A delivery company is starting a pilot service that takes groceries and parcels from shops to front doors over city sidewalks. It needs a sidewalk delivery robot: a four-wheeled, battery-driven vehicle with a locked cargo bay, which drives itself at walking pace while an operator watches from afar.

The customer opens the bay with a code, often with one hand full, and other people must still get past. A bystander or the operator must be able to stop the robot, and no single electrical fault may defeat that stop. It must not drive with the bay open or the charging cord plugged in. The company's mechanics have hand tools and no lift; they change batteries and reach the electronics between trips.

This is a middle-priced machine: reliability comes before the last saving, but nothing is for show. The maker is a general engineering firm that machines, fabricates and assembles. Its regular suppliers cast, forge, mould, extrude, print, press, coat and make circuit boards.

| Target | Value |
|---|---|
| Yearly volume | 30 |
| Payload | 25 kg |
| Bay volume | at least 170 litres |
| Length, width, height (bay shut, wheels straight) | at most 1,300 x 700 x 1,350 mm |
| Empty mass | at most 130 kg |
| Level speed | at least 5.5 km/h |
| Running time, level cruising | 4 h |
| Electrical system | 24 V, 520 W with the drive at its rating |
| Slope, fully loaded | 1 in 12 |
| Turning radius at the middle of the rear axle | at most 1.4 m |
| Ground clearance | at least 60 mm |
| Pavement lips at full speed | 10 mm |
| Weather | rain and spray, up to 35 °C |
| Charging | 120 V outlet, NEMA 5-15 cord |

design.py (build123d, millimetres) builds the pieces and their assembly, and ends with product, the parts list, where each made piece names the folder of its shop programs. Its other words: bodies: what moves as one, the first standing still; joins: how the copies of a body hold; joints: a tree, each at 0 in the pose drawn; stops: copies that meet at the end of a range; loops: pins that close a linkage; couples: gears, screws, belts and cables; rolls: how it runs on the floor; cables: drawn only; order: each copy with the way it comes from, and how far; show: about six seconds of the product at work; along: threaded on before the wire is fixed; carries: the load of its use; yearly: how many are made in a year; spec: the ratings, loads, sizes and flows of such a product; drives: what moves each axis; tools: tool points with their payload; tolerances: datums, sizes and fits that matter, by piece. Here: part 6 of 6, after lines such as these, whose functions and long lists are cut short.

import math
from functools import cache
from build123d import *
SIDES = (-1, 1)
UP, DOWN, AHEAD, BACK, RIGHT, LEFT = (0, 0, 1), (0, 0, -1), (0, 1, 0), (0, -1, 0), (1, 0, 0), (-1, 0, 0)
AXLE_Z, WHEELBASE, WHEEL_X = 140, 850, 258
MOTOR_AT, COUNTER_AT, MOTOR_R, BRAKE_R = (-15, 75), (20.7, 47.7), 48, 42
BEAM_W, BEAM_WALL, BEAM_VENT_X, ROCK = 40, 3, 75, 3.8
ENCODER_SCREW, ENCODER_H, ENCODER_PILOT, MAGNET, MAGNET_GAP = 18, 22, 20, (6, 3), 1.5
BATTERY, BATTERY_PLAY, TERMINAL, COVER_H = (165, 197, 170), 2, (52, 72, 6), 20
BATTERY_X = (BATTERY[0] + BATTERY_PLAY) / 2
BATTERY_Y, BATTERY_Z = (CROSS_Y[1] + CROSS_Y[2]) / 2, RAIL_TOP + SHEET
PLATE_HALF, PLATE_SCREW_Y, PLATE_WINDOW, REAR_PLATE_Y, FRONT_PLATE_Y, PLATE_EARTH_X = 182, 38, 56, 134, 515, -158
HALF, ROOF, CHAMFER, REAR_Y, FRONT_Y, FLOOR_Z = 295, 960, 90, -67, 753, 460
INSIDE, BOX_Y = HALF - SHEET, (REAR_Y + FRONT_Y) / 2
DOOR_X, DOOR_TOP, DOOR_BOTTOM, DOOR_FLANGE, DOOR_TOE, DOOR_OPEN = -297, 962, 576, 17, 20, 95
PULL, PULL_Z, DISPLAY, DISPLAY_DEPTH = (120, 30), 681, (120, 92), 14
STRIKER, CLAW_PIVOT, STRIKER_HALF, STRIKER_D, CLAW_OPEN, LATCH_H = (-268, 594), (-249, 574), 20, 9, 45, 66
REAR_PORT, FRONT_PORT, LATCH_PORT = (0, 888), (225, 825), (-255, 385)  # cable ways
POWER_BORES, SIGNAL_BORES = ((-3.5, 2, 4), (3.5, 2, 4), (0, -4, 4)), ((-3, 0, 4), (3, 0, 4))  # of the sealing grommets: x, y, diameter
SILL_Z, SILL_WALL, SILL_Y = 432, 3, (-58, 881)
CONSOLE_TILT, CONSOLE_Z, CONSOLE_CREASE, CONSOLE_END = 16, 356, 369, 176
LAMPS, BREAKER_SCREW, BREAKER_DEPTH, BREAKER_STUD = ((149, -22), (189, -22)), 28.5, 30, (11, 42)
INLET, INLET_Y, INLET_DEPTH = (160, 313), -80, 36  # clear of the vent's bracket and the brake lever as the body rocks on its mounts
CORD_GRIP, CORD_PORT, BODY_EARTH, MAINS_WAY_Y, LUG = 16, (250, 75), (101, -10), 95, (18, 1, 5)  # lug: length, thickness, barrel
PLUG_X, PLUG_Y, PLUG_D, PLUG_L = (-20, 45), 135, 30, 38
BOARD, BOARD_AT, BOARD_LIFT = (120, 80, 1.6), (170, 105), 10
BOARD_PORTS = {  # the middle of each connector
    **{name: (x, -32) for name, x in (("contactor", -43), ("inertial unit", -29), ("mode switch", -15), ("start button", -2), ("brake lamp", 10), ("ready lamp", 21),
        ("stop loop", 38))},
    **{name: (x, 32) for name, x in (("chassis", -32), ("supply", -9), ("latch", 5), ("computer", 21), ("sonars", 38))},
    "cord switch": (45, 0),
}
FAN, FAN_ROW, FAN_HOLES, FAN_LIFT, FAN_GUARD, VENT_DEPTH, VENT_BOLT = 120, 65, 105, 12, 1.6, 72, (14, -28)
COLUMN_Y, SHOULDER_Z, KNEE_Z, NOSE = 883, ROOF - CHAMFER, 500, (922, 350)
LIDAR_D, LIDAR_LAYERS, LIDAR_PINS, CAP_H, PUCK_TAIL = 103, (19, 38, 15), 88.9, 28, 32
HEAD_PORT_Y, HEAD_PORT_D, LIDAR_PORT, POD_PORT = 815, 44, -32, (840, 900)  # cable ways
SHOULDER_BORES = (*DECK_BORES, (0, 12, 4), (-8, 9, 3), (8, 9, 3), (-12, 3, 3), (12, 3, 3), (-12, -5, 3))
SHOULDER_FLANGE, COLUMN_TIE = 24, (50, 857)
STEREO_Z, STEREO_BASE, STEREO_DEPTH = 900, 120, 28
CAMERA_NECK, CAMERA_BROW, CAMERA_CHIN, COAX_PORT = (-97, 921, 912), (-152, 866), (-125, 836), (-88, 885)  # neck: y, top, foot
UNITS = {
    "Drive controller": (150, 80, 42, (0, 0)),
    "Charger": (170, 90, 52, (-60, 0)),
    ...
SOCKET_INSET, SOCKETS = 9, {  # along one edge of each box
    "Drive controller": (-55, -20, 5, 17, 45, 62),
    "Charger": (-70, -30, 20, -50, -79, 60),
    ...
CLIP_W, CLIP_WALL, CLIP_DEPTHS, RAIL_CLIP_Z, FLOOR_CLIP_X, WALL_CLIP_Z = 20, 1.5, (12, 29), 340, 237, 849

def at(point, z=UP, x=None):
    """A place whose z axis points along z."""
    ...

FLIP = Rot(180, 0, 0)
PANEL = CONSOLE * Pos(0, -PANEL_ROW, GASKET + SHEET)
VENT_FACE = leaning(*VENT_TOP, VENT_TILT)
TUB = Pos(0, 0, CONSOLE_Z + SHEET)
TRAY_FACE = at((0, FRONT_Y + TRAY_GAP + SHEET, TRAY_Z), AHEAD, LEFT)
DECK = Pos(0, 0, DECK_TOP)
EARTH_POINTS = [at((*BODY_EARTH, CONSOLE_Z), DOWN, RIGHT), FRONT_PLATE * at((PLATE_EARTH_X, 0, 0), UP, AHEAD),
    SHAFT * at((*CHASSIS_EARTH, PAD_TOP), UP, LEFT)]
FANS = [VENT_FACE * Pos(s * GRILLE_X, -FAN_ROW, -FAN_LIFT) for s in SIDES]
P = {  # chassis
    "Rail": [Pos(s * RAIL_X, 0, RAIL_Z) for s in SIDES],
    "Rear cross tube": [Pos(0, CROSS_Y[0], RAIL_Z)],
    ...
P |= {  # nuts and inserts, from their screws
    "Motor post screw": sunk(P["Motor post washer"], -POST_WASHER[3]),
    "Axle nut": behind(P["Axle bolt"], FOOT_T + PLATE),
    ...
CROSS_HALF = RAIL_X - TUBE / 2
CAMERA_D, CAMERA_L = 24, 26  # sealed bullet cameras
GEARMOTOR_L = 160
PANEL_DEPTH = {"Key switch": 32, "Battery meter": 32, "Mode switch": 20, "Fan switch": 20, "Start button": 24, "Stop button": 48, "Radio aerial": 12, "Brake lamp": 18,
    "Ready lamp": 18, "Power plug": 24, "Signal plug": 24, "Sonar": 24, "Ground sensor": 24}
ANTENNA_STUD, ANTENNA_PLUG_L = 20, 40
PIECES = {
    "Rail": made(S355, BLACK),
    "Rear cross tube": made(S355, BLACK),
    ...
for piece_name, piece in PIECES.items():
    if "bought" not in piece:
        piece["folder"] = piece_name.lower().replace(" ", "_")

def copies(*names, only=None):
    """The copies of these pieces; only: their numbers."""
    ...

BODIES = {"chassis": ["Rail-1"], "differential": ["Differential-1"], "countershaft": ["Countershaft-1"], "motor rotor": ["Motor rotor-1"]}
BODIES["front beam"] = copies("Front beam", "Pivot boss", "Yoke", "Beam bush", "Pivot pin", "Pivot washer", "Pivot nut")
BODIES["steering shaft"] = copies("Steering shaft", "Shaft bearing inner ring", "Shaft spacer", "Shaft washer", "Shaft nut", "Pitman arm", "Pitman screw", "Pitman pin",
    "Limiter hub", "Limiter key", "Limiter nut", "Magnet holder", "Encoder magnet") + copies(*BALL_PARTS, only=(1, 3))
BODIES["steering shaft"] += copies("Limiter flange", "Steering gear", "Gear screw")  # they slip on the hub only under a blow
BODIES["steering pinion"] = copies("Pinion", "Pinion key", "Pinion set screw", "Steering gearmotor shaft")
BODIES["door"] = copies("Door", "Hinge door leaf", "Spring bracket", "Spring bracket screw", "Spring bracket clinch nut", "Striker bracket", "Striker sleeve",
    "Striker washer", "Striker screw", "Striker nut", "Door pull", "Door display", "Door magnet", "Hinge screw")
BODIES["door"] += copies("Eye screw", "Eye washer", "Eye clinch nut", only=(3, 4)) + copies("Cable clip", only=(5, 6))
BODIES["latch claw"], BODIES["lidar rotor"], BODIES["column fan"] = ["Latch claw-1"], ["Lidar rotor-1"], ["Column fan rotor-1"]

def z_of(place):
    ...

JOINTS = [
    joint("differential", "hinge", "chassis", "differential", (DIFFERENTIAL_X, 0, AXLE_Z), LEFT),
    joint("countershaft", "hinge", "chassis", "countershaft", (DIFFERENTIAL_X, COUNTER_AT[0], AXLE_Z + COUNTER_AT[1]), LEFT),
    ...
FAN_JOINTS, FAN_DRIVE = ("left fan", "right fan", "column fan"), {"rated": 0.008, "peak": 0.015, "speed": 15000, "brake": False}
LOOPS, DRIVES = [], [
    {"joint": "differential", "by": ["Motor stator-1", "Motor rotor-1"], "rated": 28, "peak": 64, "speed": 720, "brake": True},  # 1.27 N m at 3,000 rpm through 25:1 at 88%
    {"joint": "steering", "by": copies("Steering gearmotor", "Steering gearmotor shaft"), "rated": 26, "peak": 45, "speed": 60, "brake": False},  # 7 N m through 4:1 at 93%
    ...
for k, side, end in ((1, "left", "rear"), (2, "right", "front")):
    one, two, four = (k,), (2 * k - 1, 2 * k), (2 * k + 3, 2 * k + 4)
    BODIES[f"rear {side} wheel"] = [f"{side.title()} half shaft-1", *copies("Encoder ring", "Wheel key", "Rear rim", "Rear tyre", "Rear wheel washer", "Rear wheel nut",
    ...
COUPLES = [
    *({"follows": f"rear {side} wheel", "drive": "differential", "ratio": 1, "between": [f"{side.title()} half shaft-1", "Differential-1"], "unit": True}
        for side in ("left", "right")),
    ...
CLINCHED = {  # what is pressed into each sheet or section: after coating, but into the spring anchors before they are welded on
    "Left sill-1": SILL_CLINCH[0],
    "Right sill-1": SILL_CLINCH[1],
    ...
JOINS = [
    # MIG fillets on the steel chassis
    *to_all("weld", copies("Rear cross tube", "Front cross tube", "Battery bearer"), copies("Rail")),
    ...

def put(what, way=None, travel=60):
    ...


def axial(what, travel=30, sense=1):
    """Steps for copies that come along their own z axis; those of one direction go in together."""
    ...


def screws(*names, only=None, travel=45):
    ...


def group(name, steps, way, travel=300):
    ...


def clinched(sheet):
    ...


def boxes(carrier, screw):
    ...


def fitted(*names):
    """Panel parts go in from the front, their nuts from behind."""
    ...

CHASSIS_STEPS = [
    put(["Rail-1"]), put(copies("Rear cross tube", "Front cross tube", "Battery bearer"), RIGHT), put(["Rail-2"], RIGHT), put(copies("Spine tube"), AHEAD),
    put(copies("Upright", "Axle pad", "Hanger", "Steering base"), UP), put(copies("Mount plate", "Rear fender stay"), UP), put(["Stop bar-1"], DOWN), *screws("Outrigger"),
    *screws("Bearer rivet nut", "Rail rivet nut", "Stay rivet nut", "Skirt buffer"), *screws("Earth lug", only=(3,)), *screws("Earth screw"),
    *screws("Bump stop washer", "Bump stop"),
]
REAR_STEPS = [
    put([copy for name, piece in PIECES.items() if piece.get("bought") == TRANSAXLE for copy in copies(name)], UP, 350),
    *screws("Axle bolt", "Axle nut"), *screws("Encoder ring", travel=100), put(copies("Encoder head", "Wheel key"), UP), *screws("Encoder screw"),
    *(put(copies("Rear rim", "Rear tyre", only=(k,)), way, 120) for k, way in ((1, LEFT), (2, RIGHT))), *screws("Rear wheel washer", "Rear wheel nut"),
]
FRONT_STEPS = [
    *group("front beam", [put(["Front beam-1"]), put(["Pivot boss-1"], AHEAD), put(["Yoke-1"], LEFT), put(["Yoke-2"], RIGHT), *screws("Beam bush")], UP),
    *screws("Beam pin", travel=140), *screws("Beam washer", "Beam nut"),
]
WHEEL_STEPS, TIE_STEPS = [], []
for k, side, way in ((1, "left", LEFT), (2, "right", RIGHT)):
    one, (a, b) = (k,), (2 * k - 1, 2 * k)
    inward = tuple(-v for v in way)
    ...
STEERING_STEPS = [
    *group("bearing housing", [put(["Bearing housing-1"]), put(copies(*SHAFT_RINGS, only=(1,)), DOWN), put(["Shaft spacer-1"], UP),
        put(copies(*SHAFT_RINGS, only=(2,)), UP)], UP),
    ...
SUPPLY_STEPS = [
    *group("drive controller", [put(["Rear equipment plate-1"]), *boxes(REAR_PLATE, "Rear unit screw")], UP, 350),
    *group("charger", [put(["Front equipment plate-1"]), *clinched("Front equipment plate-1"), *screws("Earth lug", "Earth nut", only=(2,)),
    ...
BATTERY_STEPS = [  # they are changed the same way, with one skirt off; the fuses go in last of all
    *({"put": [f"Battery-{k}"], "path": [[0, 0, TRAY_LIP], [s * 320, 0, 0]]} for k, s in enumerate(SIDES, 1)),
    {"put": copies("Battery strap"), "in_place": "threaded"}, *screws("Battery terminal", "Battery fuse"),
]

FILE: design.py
DOOR_STEPS = [
    put(["Door-1"]), put(["Striker bracket-1"], RIGHT), put(copies("Hinge leaf", "Hinge door leaf"), RIGHT), put(["Hinge seal-1"], DOWN, 30), *screws("Hinge screw"),
    *screws("Door pull", "Door display", "Door magnet"), *screws("Cable clip", only=(5, 6)),
    *(step for k in (1, 2) for step in group(f"spring bracket {k}", [put([f"Spring bracket-{k}"]), *clinched(f"Spring bracket-{k}")], DOWN, 100)),
    *screws("Spring bracket screw"), put(["Striker sleeve-1"], RIGHT), *screws("Striker washer", "Striker screw", "Striker nut", travel=70),
    *screws("Eye washer", only=(3, 4)), *(put(copies("Gas spring tube", "Gas spring rod", only=(k,)), DOWN, 100) for k in (1, 2)), *screws("Eye screw", only=(3, 4)),
]
LATCH_STEPS = [
    put(copies("Latch", "Latch claw"), RIGHT, 120), *screws("Latch nut", only=(1, 2), travel=120),
    put(["Latch guard-1"], RIGHT, 120), *screws("Latch nut", only=(3, 4), travel=120),
]
HOOD_STEPS = [
    put(["Side wall-1"]), put(["Rear wall-1"], BACK), put(["Front wall-1"], AHEAD),
    *(step for k, way in ((1, AHEAD), (2, BACK)) for step in group(f"spring anchor {k}", [put([f"Spring anchor-{k}"]), *clinched(f"Spring anchor-{k}")], way, 60)),
    *(step for sheet in ("Side wall-1", "Rear wall-1", "Front wall-1") for step in clinched(sheet)),
    *screws("Wall grommet", only=(1, 2)), put(["Lift pocket-1"], AHEAD), put(["Rear liner-1"], AHEAD), put(["Front liner-1"], BACK), put(["Side liner-1"], LEFT),
    *screws("Harness clip", only=range(7, 11)), put(copies("End seal"), (-1, 0, 1)),
    # The door is hung with its springs dangling, and its hinge is screwed on through the hood's open bottom. Opened to its stop, it
    # brings the springs' lower eyes to their anchors at full length. It then stands open until the hood is on the floor.
    *group("door", DOOR_STEPS, (-1, 0, 1), 600), *screws("Hinge seat screw", travel=520),
    put(copies("Eye washer", only=(1, 2)), DOWN, 50), *screws("Eye screw", only=(1, 2)),
]
CONSOLE_STEPS = [
    put(["Console-1"]), {"put": copies("Inlet bracket clinch nut"), "path": [[0, 0, 30], [0, 80, 0], [0, 0, 120]]}, *clinched("Console-1"),
    *boxes(TUB, "Console unit screw"), put(["Interface board-1"], UP, 120), *screws("Board screw"), *fitted("Power plug", "Signal plug"),
    *screws("Earth lug", "Earth nut", only=(1,)), *screws("Cable clip", only=(7, 8, 9)), *screws("Panel gasket"), put(["Bulkhead seal-1"], AHEAD),
    *group("left switch panel", [
        put(["Left switch panel-1"]), *screws("Guard loop", only=(1, 2)), *screws("Guard loop screw", only=range(1, 5)),
        *screws("Meter gasket"), *fitted("Key switch", "Battery meter"), *screws("Breaker", "Breaker screw", "Breaker nut", "Stud boot", travel=60),
    ], z_of(PANEL), 80),
    *group("right switch panel", [
        put(["Right switch panel-1"]), *screws("Guard loop", only=range(3, 7)), *screws("Guard loop screw", only=range(5, 13)),
        *fitted("Mode switch", "Start button", "Stop button", "Brake lamp", "Ready lamp", "Radio aerial"),
    ], z_of(PANEL), 80),
    *screws("Panel screw"),
    *group("inlet bracket", [put(["Inlet bracket-1"]), *clinched("Inlet bracket-1")], DOWN, 60), *screws("Inlet bracket screw"), *screws("Mains inlet", "Inlet screw"),
    *screws("Cord switch", "Cord magnet", "Cord grommet"),
]
CAMERA_STEPS = [
    put(["Camera housing-1"]), *screws("Antenna plate insert", "Rear camera", "Coax grommet"), put(["Antenna plate-1"], UP), *screws("Antenna plate screw"),
    *screws("Antenna", "Antenna nut", "Antenna plug", only=(1, 2)),
]
DECK_STEPS = [
    put(["Sensor deck-1"]), *boxes(DECK, "Deck unit screw"), *screws("Antenna", only=(3, 4)), *screws("Short antenna", "Deck grommet"),
    *screws("Antenna nut", "Antenna plug", only=(3, 4, 5)),
    *group("turret", [
        put(["Turret-1"]), *screws("Turret insert", "Lidar pin"), put(["Turret arch-1"], BACK), put(copies("Lidar base", "Lidar window", "Lidar top", "Lidar rotor"), UP),
        *screws("Lidar screw", travel=140), *screws("Lidar cap", "Satellite antenna"),
    ], UP, 120),
    *screws("Turret screw"),
]
COLUMN_STEPS = [
    put(["Front panel-1"]), *clinched("Front panel-1"), *screws("Shoulder grommet"), put(["Apron seal-1"], BACK),
    *group("visor", [put(["Visor-1"]), *clinched("Visor-1"), put(["Stereo camera-1"], BACK, 140), *screws("Stereo camera screw"),
        *screws("Wall grommet", only=(4, 5))], UP, 100), *screws("Visor screw", "Visor back", travel=100),
    *(step for k, side in ((1, "Left"), (2, "Right")) for step in group(f"{side} pod",
        [put([f"{side} pod-1"]), *screws("Pod insert", only=(2 * k - 1, 2 * k)), *screws("Corner camera", only=(k,))], UP, 100)),
    *screws("Pod screw"), put(copies("Deck post"), UP, 100), *screws("Deck post screw"), *group("sensor deck", DECK_STEPS, UP, 100), *screws("Deck screw"),
    put(copies("Action camera", "Action camera mount"), UP),
]

HATCH_STEPS = [
    put(["Service hatch-1"]), *screws("Hatch gasket"), *fitted("Sonar", "Ground sensor"),
    *group("intake cowl", [put(["Intake cowl-1"]), *screws("Intake insert"), put(["Intake filter-1"], BACK)], AHEAD, 60),
    put(copies("Column fan", "Column fan rotor"), BACK), *screws("Column fan guard", "Column fan screw"),
]
BODY_STEPS = [
    put(["Left sill-1"]), put(copies("Floor bearer", "Front bearer", "Bulkhead"), RIGHT), put(["Right sill-1"], RIGHT), put(copies("Column post"), UP),
    put(copies("Mount tab"), DOWN),
    *clinched("Left sill-1"), *clinched("Right sill-1"), *screws("Floor rivet nut", "Post rivet nut"), put(copies("Rubber mount"), DOWN), *screws("Upper mount nut"),
    *screws("Harness clip", only=range(1, 7)),
    *group("cargo floor", [put(["Cargo floor-1"]), *axial(CLINCHED["Cargo floor-1"], 20, -1)], UP, 450), *screws("Floor screw"), *screws("Wall grommet", only=(3,)),
    *screws("Power grommet", "Signal grommet", "Exit filter", travel=15),
    {"put": ["Floor liner-1"], "path": [[20, 0, 0], [0, 0, 450]]}, put(["Ledge seal-1"], UP), put(["Door switch-1"], RIGHT), *LATCH_STEPS,
    {"group": "hood", "steps": HOOD_STEPS}, {"put": ["@hood"], "path": [[26, 0, 0], [0, 0, 450]]}, *screws("Hood screw"),
    *group("console", CONSOLE_STEPS, BACK, 300), put(["Cheek-1"], LEFT), put(["Cheek-2"], RIGHT), *screws("Cheek screw"),
    *group("rear camera", CAMERA_STEPS, BACK, 60), *screws("Camera screw", travel=110),
    *screws("Tray isolator"), *group("electronics tray", [put(["Electronics tray-1"]), *boxes(TRAY_FACE, "Tray unit screw")], AHEAD, 150), *screws("Tray nut"),
    *(step for k, way in ((1, LEFT), (2, RIGHT)) for step in group(f"column side {k}", [put([f"Column side seal-{k}"]), put([f"Column side-{k}"], way)], way, 60)),
    *screws("Column side screw"),
    {"group": "sensor column", "steps": COLUMN_STEPS}, {"put": ["@sensor column"], "path": [[0, 0, SHOULDER_FLANGE + 3], [0, 200, 0]]},
    *screws("Front panel screw", "Column screw"),
    *group("service hatch", HATCH_STEPS, AHEAD, 100), *screws("Hatch screw"),
]
ORDER = [
    *CHASSIS_STEPS, *REAR_STEPS, *FRONT_STEPS, *STEERING_STEPS, *WHEEL_STEPS, *SUPPLY_STEPS,
    *group("body", BODY_STEPS, UP, 250),
    *({"put": copies("Lower mount nut", only=ks), "path": [[0, 0, -30], [150 * s, 0, 0]]} for s, ks in zip(SIDES, ((1, 2, 3), (4, 5, 6)))),
    *BATTERY_STEPS, put(["Left skirt-1"], LEFT), put(["Right skirt-1"], RIGHT), *screws("Skirt screw"),
]


# ---------------------------------------------------------------- product: cables

RED_LEAD, BLACK_LEAD, YELLOW_LEAD, BLUE_LEAD, GREY_LEAD, GREEN_LEAD = "red rubber", "black rubber", "yellow rubber", "blue rubber", "grey rubber", "green rubber"
CABLE_BEND = 3.6  # radius, in diameters
_ = None  # a coordinate that stays as it was


def socket(name, number, copy=1):
    return P[name][copy - 1] * Pos(SOCKETS[name][number - 1], UNITS[name][1] / 2 - SOCKET_INSET, UNITS[name][2])


def over(name, number, y, z):
    """A point above a socket on the electronics tray."""
    return socket(name, number).position.X, y, z


def lug(name, x=0, y=0, copy=1):
    """The terminals on the back of a panel part."""
    return P[name][copy - 1] * Pos(x, y, -PANEL_DEPTH[name]) * FLIP


def boot(name, x, y):
    """The cable side of a plug under the console."""
    return Pos(x, y, 0) * P[name][0] * Pos(0, 0, PLUG_L)


def post(side, end, x=0, y=0):
    """The top of the clamp on a battery post."""
    return Pos(side * (BATTERY_X + TERMINAL[0]) + x, BATTERY_Y + end * TERMINAL[1] + y, BATTERY_Z + BATTERY[2] + COVER_H)


def port(name):
    return P["Interface board"][0] * Pos(*BOARD_PORTS[name], BOARD[2])


def tail(name, depth, copy=1):
    return P[name][copy - 1] * Pos(0, 0, -depth) * FLIP


def on_vent(x, y, z):
    return tuple((VENT_FACE * Pos(x, y, z)).position)


def head_way(number, z):
    """From z down through one bore of the grommet in the shoulder."""
    x, y = SHOULDER_BORES[number - 1][:2]
    return [(x, HEAD_PORT_Y + y, level) for level in (z, SHOULDER_Z - 50)]


def bore(name, number, copy=1):
    """The middle of one bore of a sealing grommet."""
    return (P[name][copy - 1] * Pos(*{"Power grommet": POWER_BORES, "Signal grommet": SIGNAL_BORES}[name][number - 1][:2])).position


def under_floor(name, number, y, top):
    """From y in the console through the bulkhead, along the floor's clips and up into the column."""
    first, last = bore(name, number), bore(name, number, len(P[name]))
    return (first.X, y, first.Z), (_, last.Y, _), (_, _, top)


def cable(d, finish, start, end, *way, door=0):
    """Straight runs and round bends from one terminal to another.

    A fourth number gives a corner its own radius; door: how many of the first points, the terminal included, move with the door."""
    points, radii = [start.position], []
    for corner in way:
        points.append(Vector(*(old if new is None else new for old, new in zip(points[-1], corner))))
        radii += [(points[-1], r) for r in corner[3:]]
    for place in (start, end):  # it leaves each terminal along that terminal's axis
        out = place.position + z_of(place) * max((CABLE_BEND + 0.4) * d, (points[1 if place is start else -1] - place.position).dot(z_of(place)))
        points.insert(1 if place is start else len(points), out)
    points = [p for before, p in zip([None, *points], [*points, end.position]) if before is None or (p - before).length > 1]
    through = [(0, points[0], z_of(start))]
    for k, (before, here, after) in enumerate(zip(points, points[1:], points[2:]), 1):
        a, b = (here - before).normalized(), (after - here).normalized()
        half, r = math.radians(a.get_angle(b)) / 2, next((r for p, r in radii if (p - here).length < 1), CABLE_BEND * d)
        if half > 0.01:
            middle = here + (b - a).normalized() * (r / math.cos(half) - r)
            through += [(k, here - a * r * math.tan(half), a), *([(k, middle, (a + b).normalized())] if half > 0.4 else []), (k, here + b * r * math.tan(half), b)]
    through.append((len(points), points[-1], -z_of(end)))
    return {"d": d, "finish": finish, "through": [["door" if k < door else "chassis", [round(v, 2) for v in p], [round(v, 4) for v in heading]]
        for k, p, heading in through]}


MOTOR_LEADS = [at((x, MOTOR_AT[0] + r, AXLE_Z + MOTOR_AT[1]), AHEAD) for x, r in ((70, MOTOR_R), (82, MOTOR_R), (124, BRAKE_R))]
BREAKER_STUDS = [P["Breaker"][0] * Pos(s * BREAKER_STUD[0], 0, -BREAKER_STUD[1]) * FLIP for s in SIDES]
FAN_LEADS = [p * Pos(s * 35, 55, -25) * FLIP for s, p in zip(SIDES, FANS)]
ENCODER_LEADS = [p * at((-35, 0, 6), LEFT) for p in P["Encoder head"]]
EARTH_LEADS = [p * at((LUG[0], 0, LUG[2] / 2 + 0.2), RIGHT) for p in EARTH_POINTS]
RAIL_WAY = CROSS_HALF - 6  # along the uprights
FLOOR_WAY = SILL_Z - 14  # under the floor bearers
RANGE_BUS = (("Sonar", 4), ("Ground sensor", 2), ("Sonar", 3), ("Sonar", 2), ("Ground sensor", 1), ("Sonar", 1))

# Rails
#   120 V mains, 3 A: inlet to charger, three cores; the charger, fused at its input, feeds 8 A at up to 29.4 V through the 15 A fuse on the plus post.
#   Earth: one lead from the inlet to the body's stud; from the charger one to its plate's stud and one to the chassis, all on bare metal.
#   24 V, 60 A: two 12 V 45 Ah batteries in series, 80 A fuse on the plus post, power plug, breaker, fuse box. The key switch works its relay.
#   24 V drive, 50 A peak: fuse box, contactor, power plug, drive controller, in 6 mm2 leads; from its 15 A outlet to the steering controller.
#   24 V, 1.1 A: a 3 A way of the fuse box, safety relay; its two outputs go to the interface board as channels A and B.
#   24 V, 0.05 A: from the safety relay's supply terminals on to the radio stop, two cores in a cable of their own.
#   19 V, 3 A: converter 1, computer.   12 V, 1 A: converter 2, router.   12 V, 1 A: converter 3, lidar interface.
#   5 V, 0.5 A: the interface board's regulator (9 to 72 V in, behind a suppressor), for its controller, wheel encoders, inertial unit and range sensors.
#   5 V, 2 A: the computer's USB, for the cameras, the display and the satellite receiver.
# Drivers and inputs
#   Drive motor, 50 A peak: drive controller (70 A), two 6 mm2 leads.   Its brake, 0.4 A: channel B and interface board, through the signal plug.
#   Steering motor, 6 A peak, and steering encoder: steering controller (15 A), one cable each.
#   Both controllers, the inertial unit and the computer: CAN from the interface board, through the signal plug to the chassis.
#   Wheel encoders: interface board, through the signal plug.   Motor fans, 0.25 A: its fan output on channel B, through the signal plug and fan switch.
#   Column fan, 0.25 A: the computer's 12 V fan output, which also reads its speed.
#   Latch, 0.5 A either way, with its Hall sensor: the interface board's H bridge.
#   Lamps, mode switch and start button; the bus of the sonars and ground sensors: interface board, one cable each.
#   Lidar and its motor: lidar interface, Ethernet to the router.   Antennas: router.   Puck: satellite receiver.
# Stop: the button, the door switch and the radio stop each open two contacts, one in each input channel of the safety relay, on a cable
#   of their own. The relay pulses both channels, and drops both outputs if either opens or is shorted to the other, to 24 V or to ground.
#   Channel A alone feeds the contactor's coil. Channel B alone feeds, through the cord switch at the inlet's lid and then
#   the charger's inhibit contact, the brake's coil and the drive
#   controller's enable input. Either stops the robot, and no cable or socket that carries one of them also carries unswitched 24 V.
#   The board reads both channels and the contactor's mirror contact. Both coils return through its switches, which it drops if
#   the channels disagree, the contactor has welded or its watchdog runs out; only the start button closes them again.
# Energy: 520 W is the draw at the drive motor's rating. Level cruising takes 165 W, so four hours use 28 of the 38 Ah that the batteries give at that rate.
CABLES = [
    # supply, on the chassis
    cable(5, BLACK_LEAD, post(-1, 1), post(1, 1), (_, _, 326)),
    cable(5, RED_LEAD, post(1, -1, 0, -3), boot("Power plug", 6, 5), (_, _, 326), (_, 200, _), (_, _, 268)),
    cable(5, BLACK_LEAD, post(-1, -1, 3, -3), boot("Power plug", -6, 5), (_, _, 326), (_, 200, _), (_, _, 268)),
    cable(5, RED_LEAD, boot("Power plug", 0, -6), socket("Drive controller", 2), (_, _, 245), (_, 165, 200)),
    cable(5, BLACK_LEAD, post(-1, -1, -3, -3), socket("Drive controller", 1), (_, _, 334), (_, 190, _), (_, _, 200)),
    cable(7, BLACK_LEAD, tail("Mains inlet", INLET_DEPTH + CORD_GRIP), socket("Charger", 1), (_, 2, _), (_, 46, CONSOLE_Z - 7), (_, MAINS_WAY_Y, _), (-RAIL_WAY, _, _),
        (_, 170, RAIL_CLIP_Z), (_, 490, _), (-130, 551, 290)),
    cable(3, GREEN_LEAD, Pos(-12, 0, 6) * tail("Mains inlet", INLET_DEPTH), EARTH_LEADS[0], (_, BODY_EARTH[1], _), (_, _, EARTH_LEADS[0].position.Z)),
    cable(3, GREEN_LEAD, socket("Charger", 5), EARTH_LEADS[1], (_, _, 182), (PLATE_EARTH_X, 574, _), (_, _, EARTH_LEADS[1].position.Z)),
    cable(3, GREEN_LEAD, socket("Charger", 4), EARTH_LEADS[2], (_, _, 184), (_, EARTH_LEADS[2].position.Y, _), (_, _, EARTH_LEADS[2].position.Z)),
    cable(3.5, RED_LEAD, socket("Charger", 3), post(1, -1, 0, 4), (_, _, 342)),
    cable(3.5, BLACK_LEAD, socket("Charger", 2), post(-1, -1, 0, 4), (_, _, 342)),
    # drive and steering
    cable(5, RED_LEAD, socket("Drive controller", 3), MOTOR_LEADS[0], (_, _, 215), (70, 70, _)),
    cable(5, BLACK_LEAD, socket("Drive controller", 4), MOTOR_LEADS[1], (_, _, 215), (82, 70, _)),
    cable(4, YELLOW_LEAD, boot("Signal plug", 0, 0), MOTOR_LEADS[2], (_, _, 240), (124, 90, 215)),
    cable(4, GREY_LEAD, boot("Signal plug", 0, 8), socket("Drive controller", 5), (_, _, 245), (_, 165, 215)),
    cable(6, BLACK_LEAD, socket("Drive controller", 6), socket("Steering controller", 4), (_, _, 240), (RAIL_WAY, _, 280), (_, _, RAIL_CLIP_Z - 6), (_, 490, _),
        (128, 536, 290)),
    cable(4, GREY_LEAD, boot("Signal plug", 8, 3), socket("Steering controller", 3), (_, _, 270), (RAIL_WAY, _, _), (_, _, RAIL_CLIP_Z + 1), (_, 505, _), (113, 536, 300)),
    cable(3, YELLOW_LEAD, boot("Signal plug", 9, -4), socket("Charger", 6), (_, _, 280), (RAIL_WAY, 125, _), (_, _, RAIL_CLIP_Z + 6.5), (_, 560, _), (30, _, _),
        (0, 551, 300)),
    cable(6, BLACK_LEAD, socket("Steering controller", 1), P["Steering gearmotor"][0] * Pos(0, 0, GEARMOTOR_L), (_, _, 376)),
    cable(3, GREY_LEAD, P["Steering encoder"][0] * Pos(0, 0, ENCODER_H), socket("Steering controller", 2), (_, _, 268), (85, 620, _)),
    cable(3, BLACK_LEAD, ENCODER_LEADS[0], boot("Signal plug", -8, 0), (-157, _, _), (_, 86, _), (_, _, 292), (37, _, _)),
    cable(3, BLACK_LEAD, ENCODER_LEADS[1], boot("Signal plug", 4, -8), (157, _, _), (_, 110, _), (_, _, 292)),
    # fans
    cable(3, BLUE_LEAD, lug("Fan switch", 0, 1), boot("Signal plug", -2, -8), (_, -70, 285.5), (-10, -30, 284), (43, 60, _)),
    cable(2, YELLOW_LEAD, lug("Fan switch", -1.5, -1), FAN_LEADS[0], on_vent(-73.5, 15, -54)),
    cable(2, YELLOW_LEAD, lug("Fan switch", 1.5, -1), FAN_LEADS[1], on_vent(-70.5, 15, -36), on_vent(-20, 3, -60), on_vent(80, 3, -60)),
    # console: supply
    cable(5, RED_LEAD, BREAKER_STUDS[1], lug("Power plug", 0, 7), (_, -20, 397.6), (_, 15, 424), (-125, 50, 432), (_, 100, _)),
    cable(5, RED_LEAD, BREAKER_STUDS[0], socket("Fuse box", 7), (_, -20, 397.6), (_, 25, 414)),
    cable(5, RED_LEAD, socket("Fuse box", 9), socket("Contactor", 1), (_, _, 419)),
    cable(5, RED_LEAD, socket("Contactor", 3), lug("Power plug", -6, -4), (_, _, 424)),
    cable(5, BLACK_LEAD, socket("Fuse box", 8), lug("Power plug", 6, -4), (_, _, 414), (_, 112, _), (-70, _, _)),
    cable(3, BLACK_LEAD, lug("Key switch"), socket("Fuse box", 1), (_, -36, 402.2), (_, 10, 406)),
    cable(3, BLACK_LEAD, lug("Battery meter"), socket("Fuse box", 6), (_, -36, 402.2), (_, 0, 436), (-187, _, 442)),
    *(cable(4, BLACK_LEAD, socket("Fuse box", k + 1), socket("Converter", 1, k), (_, _, z)) for k, z in ((1, 409), (2, 409), (3, 426))),
    cable(4, BLACK_LEAD, socket("Fuse box", 5), port("supply"), (_, _, 450), (80, _, _)),
    # console: stop loop, panel and signals
    cable(4, BLACK_LEAD, socket("Fuse box", 10), socket("Safety relay", 1), (_, _, 446), (-205, 84, _)),
    cable(4, BLACK_LEAD, socket("Safety relay", 6), socket("Radio stop", 3), (_, _, 438), (_, 45, _)),
    cable(4, YELLOW_LEAD, lug("Stop button"), socket("Safety relay", 3), (_, -18, 397), (150, 14, 428)),
    cable(4, YELLOW_LEAD, socket("Radio stop", 1), socket("Safety relay", 4), (_, _, 418)),
    cable(4, YELLOW_LEAD, socket("Safety relay", 5), port("stop loop"), (_, _, 404), (140, 88, _)),
    cable(4, YELLOW_LEAD, P["Door switch"][0] * Pos(0, 0, 10), socket("Safety relay", 2), (_, _, 520), (LATCH_PORT[0], LATCH_PORT[1] + 2.5, 490), (_, _, FLOOR_WAY - 6),
        (_, 212, _), (_, 190, bore("Signal grommet", 1, 2).Z), (_, 146, _), (-10, _, _)),
    cable(3, YELLOW_LEAD, socket("Contactor", 2), port("contactor"), (_, _, 412), (_, 30, _), (90, _, _)),
    cable(3, BLACK_LEAD, lug("Radio aerial"), socket("Radio stop", 2), (_, -56, 408)),
    cable(3, GREY_LEAD, socket("Inertial unit", 1), port("inertial unit"), (_, _, 388)),
    cable(3, GREY_LEAD, lug("Mode switch"), port("mode switch"), (_, -48, 405.6)),
    cable(3, GREY_LEAD, lug("Start button"), port("start button"), (_, -20, 397.6)),
    cable(3, GREY_LEAD, lug("Brake lamp"), port("brake lamp"), (_, -45, 382)),
    cable(3, GREY_LEAD, lug("Ready lamp"), port("ready lamp"), (_, -45, 382), (186, 20, _)),
    cable(7, GREY_LEAD, lug("Signal plug"), port("chassis"), (_, _, 410)),
    cable(3, YELLOW_LEAD, P["Cord switch"][0] * Pos(0, 0, 10), port("cord switch"), (*CORD_PORT, 342), (_, _, 385)),
    cable(4, BLACK_LEAD, at((LATCH_PORT[0], BOX_Y, CLAW_PIVOT[1] - LATCH_H), DOWN), port("latch"), (_, _, 490), (_, LATCH_PORT[1] - 2.5, _), (_, _, FLOOR_WAY),
        (_, 215, _), (_, 193, bore("Signal grommet", 2, 2).Z), (_, 153, _), (140, _, _)),
    # from the console to the sensor column
    cable(4, BLACK_LEAD, socket("Converter", 2, 1), socket("Computer", 9), *under_floor("Power grommet", 2, 168, 500), (-120, 832, 530), over("Computer", 9, 846, 620)),
    cable(4, BLACK_LEAD, socket("Converter", 2, 2), socket("Router", 8), (_, _, 420), (-205, 122, _), *under_floor("Power grommet", 1, 122, 545),
        over("Router", 8, 826, 586)),
    cable(4, BLACK_LEAD, socket("Converter", 2, 3), socket("Lidar interface", 3), (_, _, 434), (-200, 128, _), *under_floor("Power grommet", 3, 128, 700), (-180, 800, 750),
        (-40, 792, 780), *head_way(1, 1030)[::-1]),
    cable(4, GREY_LEAD, port("computer"), socket("Computer", 1), (_, _, 400), *under_floor("Signal grommet", 1, 145, 640), (165, 845, 671)),
    cable(4, GREY_LEAD, port("sonars"), lug("Sonar", 0, -4, 4), (_, _, 396), *under_floor("Signal grommet", 2, 140, 540), (240, 840, 570)),
    *(cable(3, GREY_LEAD, lug(a, 0, 4, j), lug(b, 0, -4, k), (_, 846, _)) for (a, j), (b, k) in zip(RANGE_BUS, RANGE_BUS[1:])),
    # sensor column
    cable(3, BLACK_LEAD, P["Column fan"][0] * at((-FAN / 2, -45, -12), LEFT), socket("Computer", 10), (140, _, _), (_, _, 660), over("Computer", 10, 852, 671)),
    cable(5, BLUE_LEAD, socket("Router", 1), socket("Computer", 8), (_, 856, _)),
    cable(4, GREY_LEAD, socket("Satellite receiver", 1), socket("Computer", 7), (_, 842, _)),
    cable(4, GREY_LEAD, tail("Stereo camera", STEREO_DEPTH), socket("Computer", 5), *head_way(4, STEREO_Z), over("Computer", 5, 846, 750)),
    *(cable(3, GREY_LEAD, tail("Corner camera", CAMERA_L, k), socket("Computer", n), (s * 240, 843, 902), (s * 50, _, _), *head_way(4 + k, 902),
        over("Computer", n, 846, 750)) for k, s, n in ((1, -1, 6), (2, 1, 4))),
    *(cable(3, BLACK_LEAD, P["Antenna plug"][k] * Pos(0, 0, ANTENNA_PLUG_L), socket("Router", n), (_, _, 897), (s * 208, 837, _), (s * 70, _, _),
        *head_way(5 + k, 897), over("Router", n, 822, 740)) for k, s, n in ((2, -1, 5), (3, 1, 3))),
    cable(3, BLACK_LEAD, P["Antenna plug"][4] * Pos(0, 0, ANTENNA_PLUG_L), socket("Router", 6), (_, _, 890), (-95, 825, _), *head_way(9, 890),
        over("Router", 6, 812, 750)),
    cable(5, YELLOW_LEAD, socket("Lidar interface", 1), socket("Router", 2), (_, _, 1036), *head_way(2, 1036), (_, _, 770), over("Router", 2, 832, 700)),
    cable(5, BLACK_LEAD, tail("Lidar base", 0) * Pos(0, -LIDAR_PORT), socket("Lidar interface", 2), (_, _, 1050)),
    cable(3, BLACK_LEAD, P["Satellite antenna"][0] * at((0, -PUCK_TAIL, 6), BACK), socket("Satellite receiver", 2), (_, 783, _), (_, _, 1090), (_, 769, 1046),
        (_, _, 1010), *head_way(3, 990), over("Satellite receiver", 2, 802, 770)),
    # from the rear face and the door, under the roof's chamfer
    *(cable(5, BLACK_LEAD, P["Antenna plug"][k] * Pos(0, 0, ANTENNA_PLUG_L), socket("Router", n), (_, _, 866, 36), (s * 56, *COAX_PORT, 30), (s * 3, _, _),
        (_, -42 - 3 * s, _), (120, _, _), (272 + 3 * s, _, 846), (_, 640, _), (FRONT_PORT[0] + 3 * s, 705, FRONT_PORT[1] - 3), (_, 864 + 3 * s, _),
        over("Router", n, _, 770)) for k, s, n in ((0, -1, 7), (1, 1, 4))),
    cable(4, GREY_LEAD, tail("Rear camera", CAMERA_L), socket("Computer", 2), (_, -94, 891), (_, -45, _), (120, _, _), (274, _, 853), (_, 640, _),
        (FRONT_PORT[0] + 2.5, 705, FRONT_PORT[1] + 3), (_, 846, _), (180, _, _), over("Computer", 2, _, 760)),
    cable(4, GREY_LEAD, tail("Door display", DISPLAY_DEPTH), socket("Computer", 3), (-228, _, 893), (-170, _, 955), (60, _, _), (75, 400, 925), (85, 470, 850),
        (150, 560, 915), (195, 620, _), (FRONT_PORT[0] - 2.5, 660, FRONT_PORT[1] + 3), (_, 836, _), (170, _, _), over("Computer", 3, 846, 770), door=5),
]

product = {
    "name": "Sidewalk delivery robot",
    "yearly": 30,
    "pieces": PIECES,
    "bodies": BODIES,
    "joins": JOINS,
    "joints": JOINTS,
    "loops": LOOPS,
    "couples": COUPLES,
    "drives": DRIVES,
    "stops": [
        *({"joint": "beam pivot", "at": s * ROCK, "between": ["Front beam-1", stop]} for s, stop in zip(SIDES, copies("Bump stop"))),
        {"joint": "door", "at": DOOR_OPEN, "between": ["Gas spring tube-1", "Gas spring rod-1"]},
    ],
    "rolls": {
        "along": AHEAD,
        "wheels": [[f"{end} {side} wheel", f"{end.title()} tyre-{k}"] for end in ("rear", "front") for k, side in ((1, "left"), (2, "right"))],
        "driven_by": "rear left wheel",  # both rear wheels drive
    },
    "tools": [{"on": "Cargo floor-1", "at": [0, BOX_Y, FLOOR_Z + 120], "payload_kg": 25}],
    "carries": [{"on": ["Cargo floor-1"], "newtons": 250}],
    "cables": CABLES,
    "order": ORDER,
    "tolerances": {"together": [["Steering shaft", "Pitman arm"]]},
    "show": [
        {"move": {"differential": 240, "steering": 35, "beam pivot": 0, "lidar": 720, **dict.fromkeys(FAN_JOINTS, 720)}, "seconds": 1.3},
        {"move": {"differential": 480, "steering": -35, "beam pivot": 0, "lidar": 1440, **dict.fromkeys(FAN_JOINTS, 1440)}, "seconds": 1.5},
        {"move": {"differential": 720, "steering": 0, "beam pivot": 0, "lidar": 2160, **dict.fromkeys(FAN_JOINTS, 2160)}, "seconds": 1},
        {"move": {"latch": CLAW_OPEN}, "seconds": 0.6},
        {"move": {"door": DOOR_OPEN}, "seconds": 1.2},
        {"move": {"door": 0}, "seconds": 1.1},
        {"move": {"latch": 0}, "seconds": 0.6},
    ],
    "spec": {"grams": 100000, "volts": 24, "watts": 520, "run_hours": 4},
}
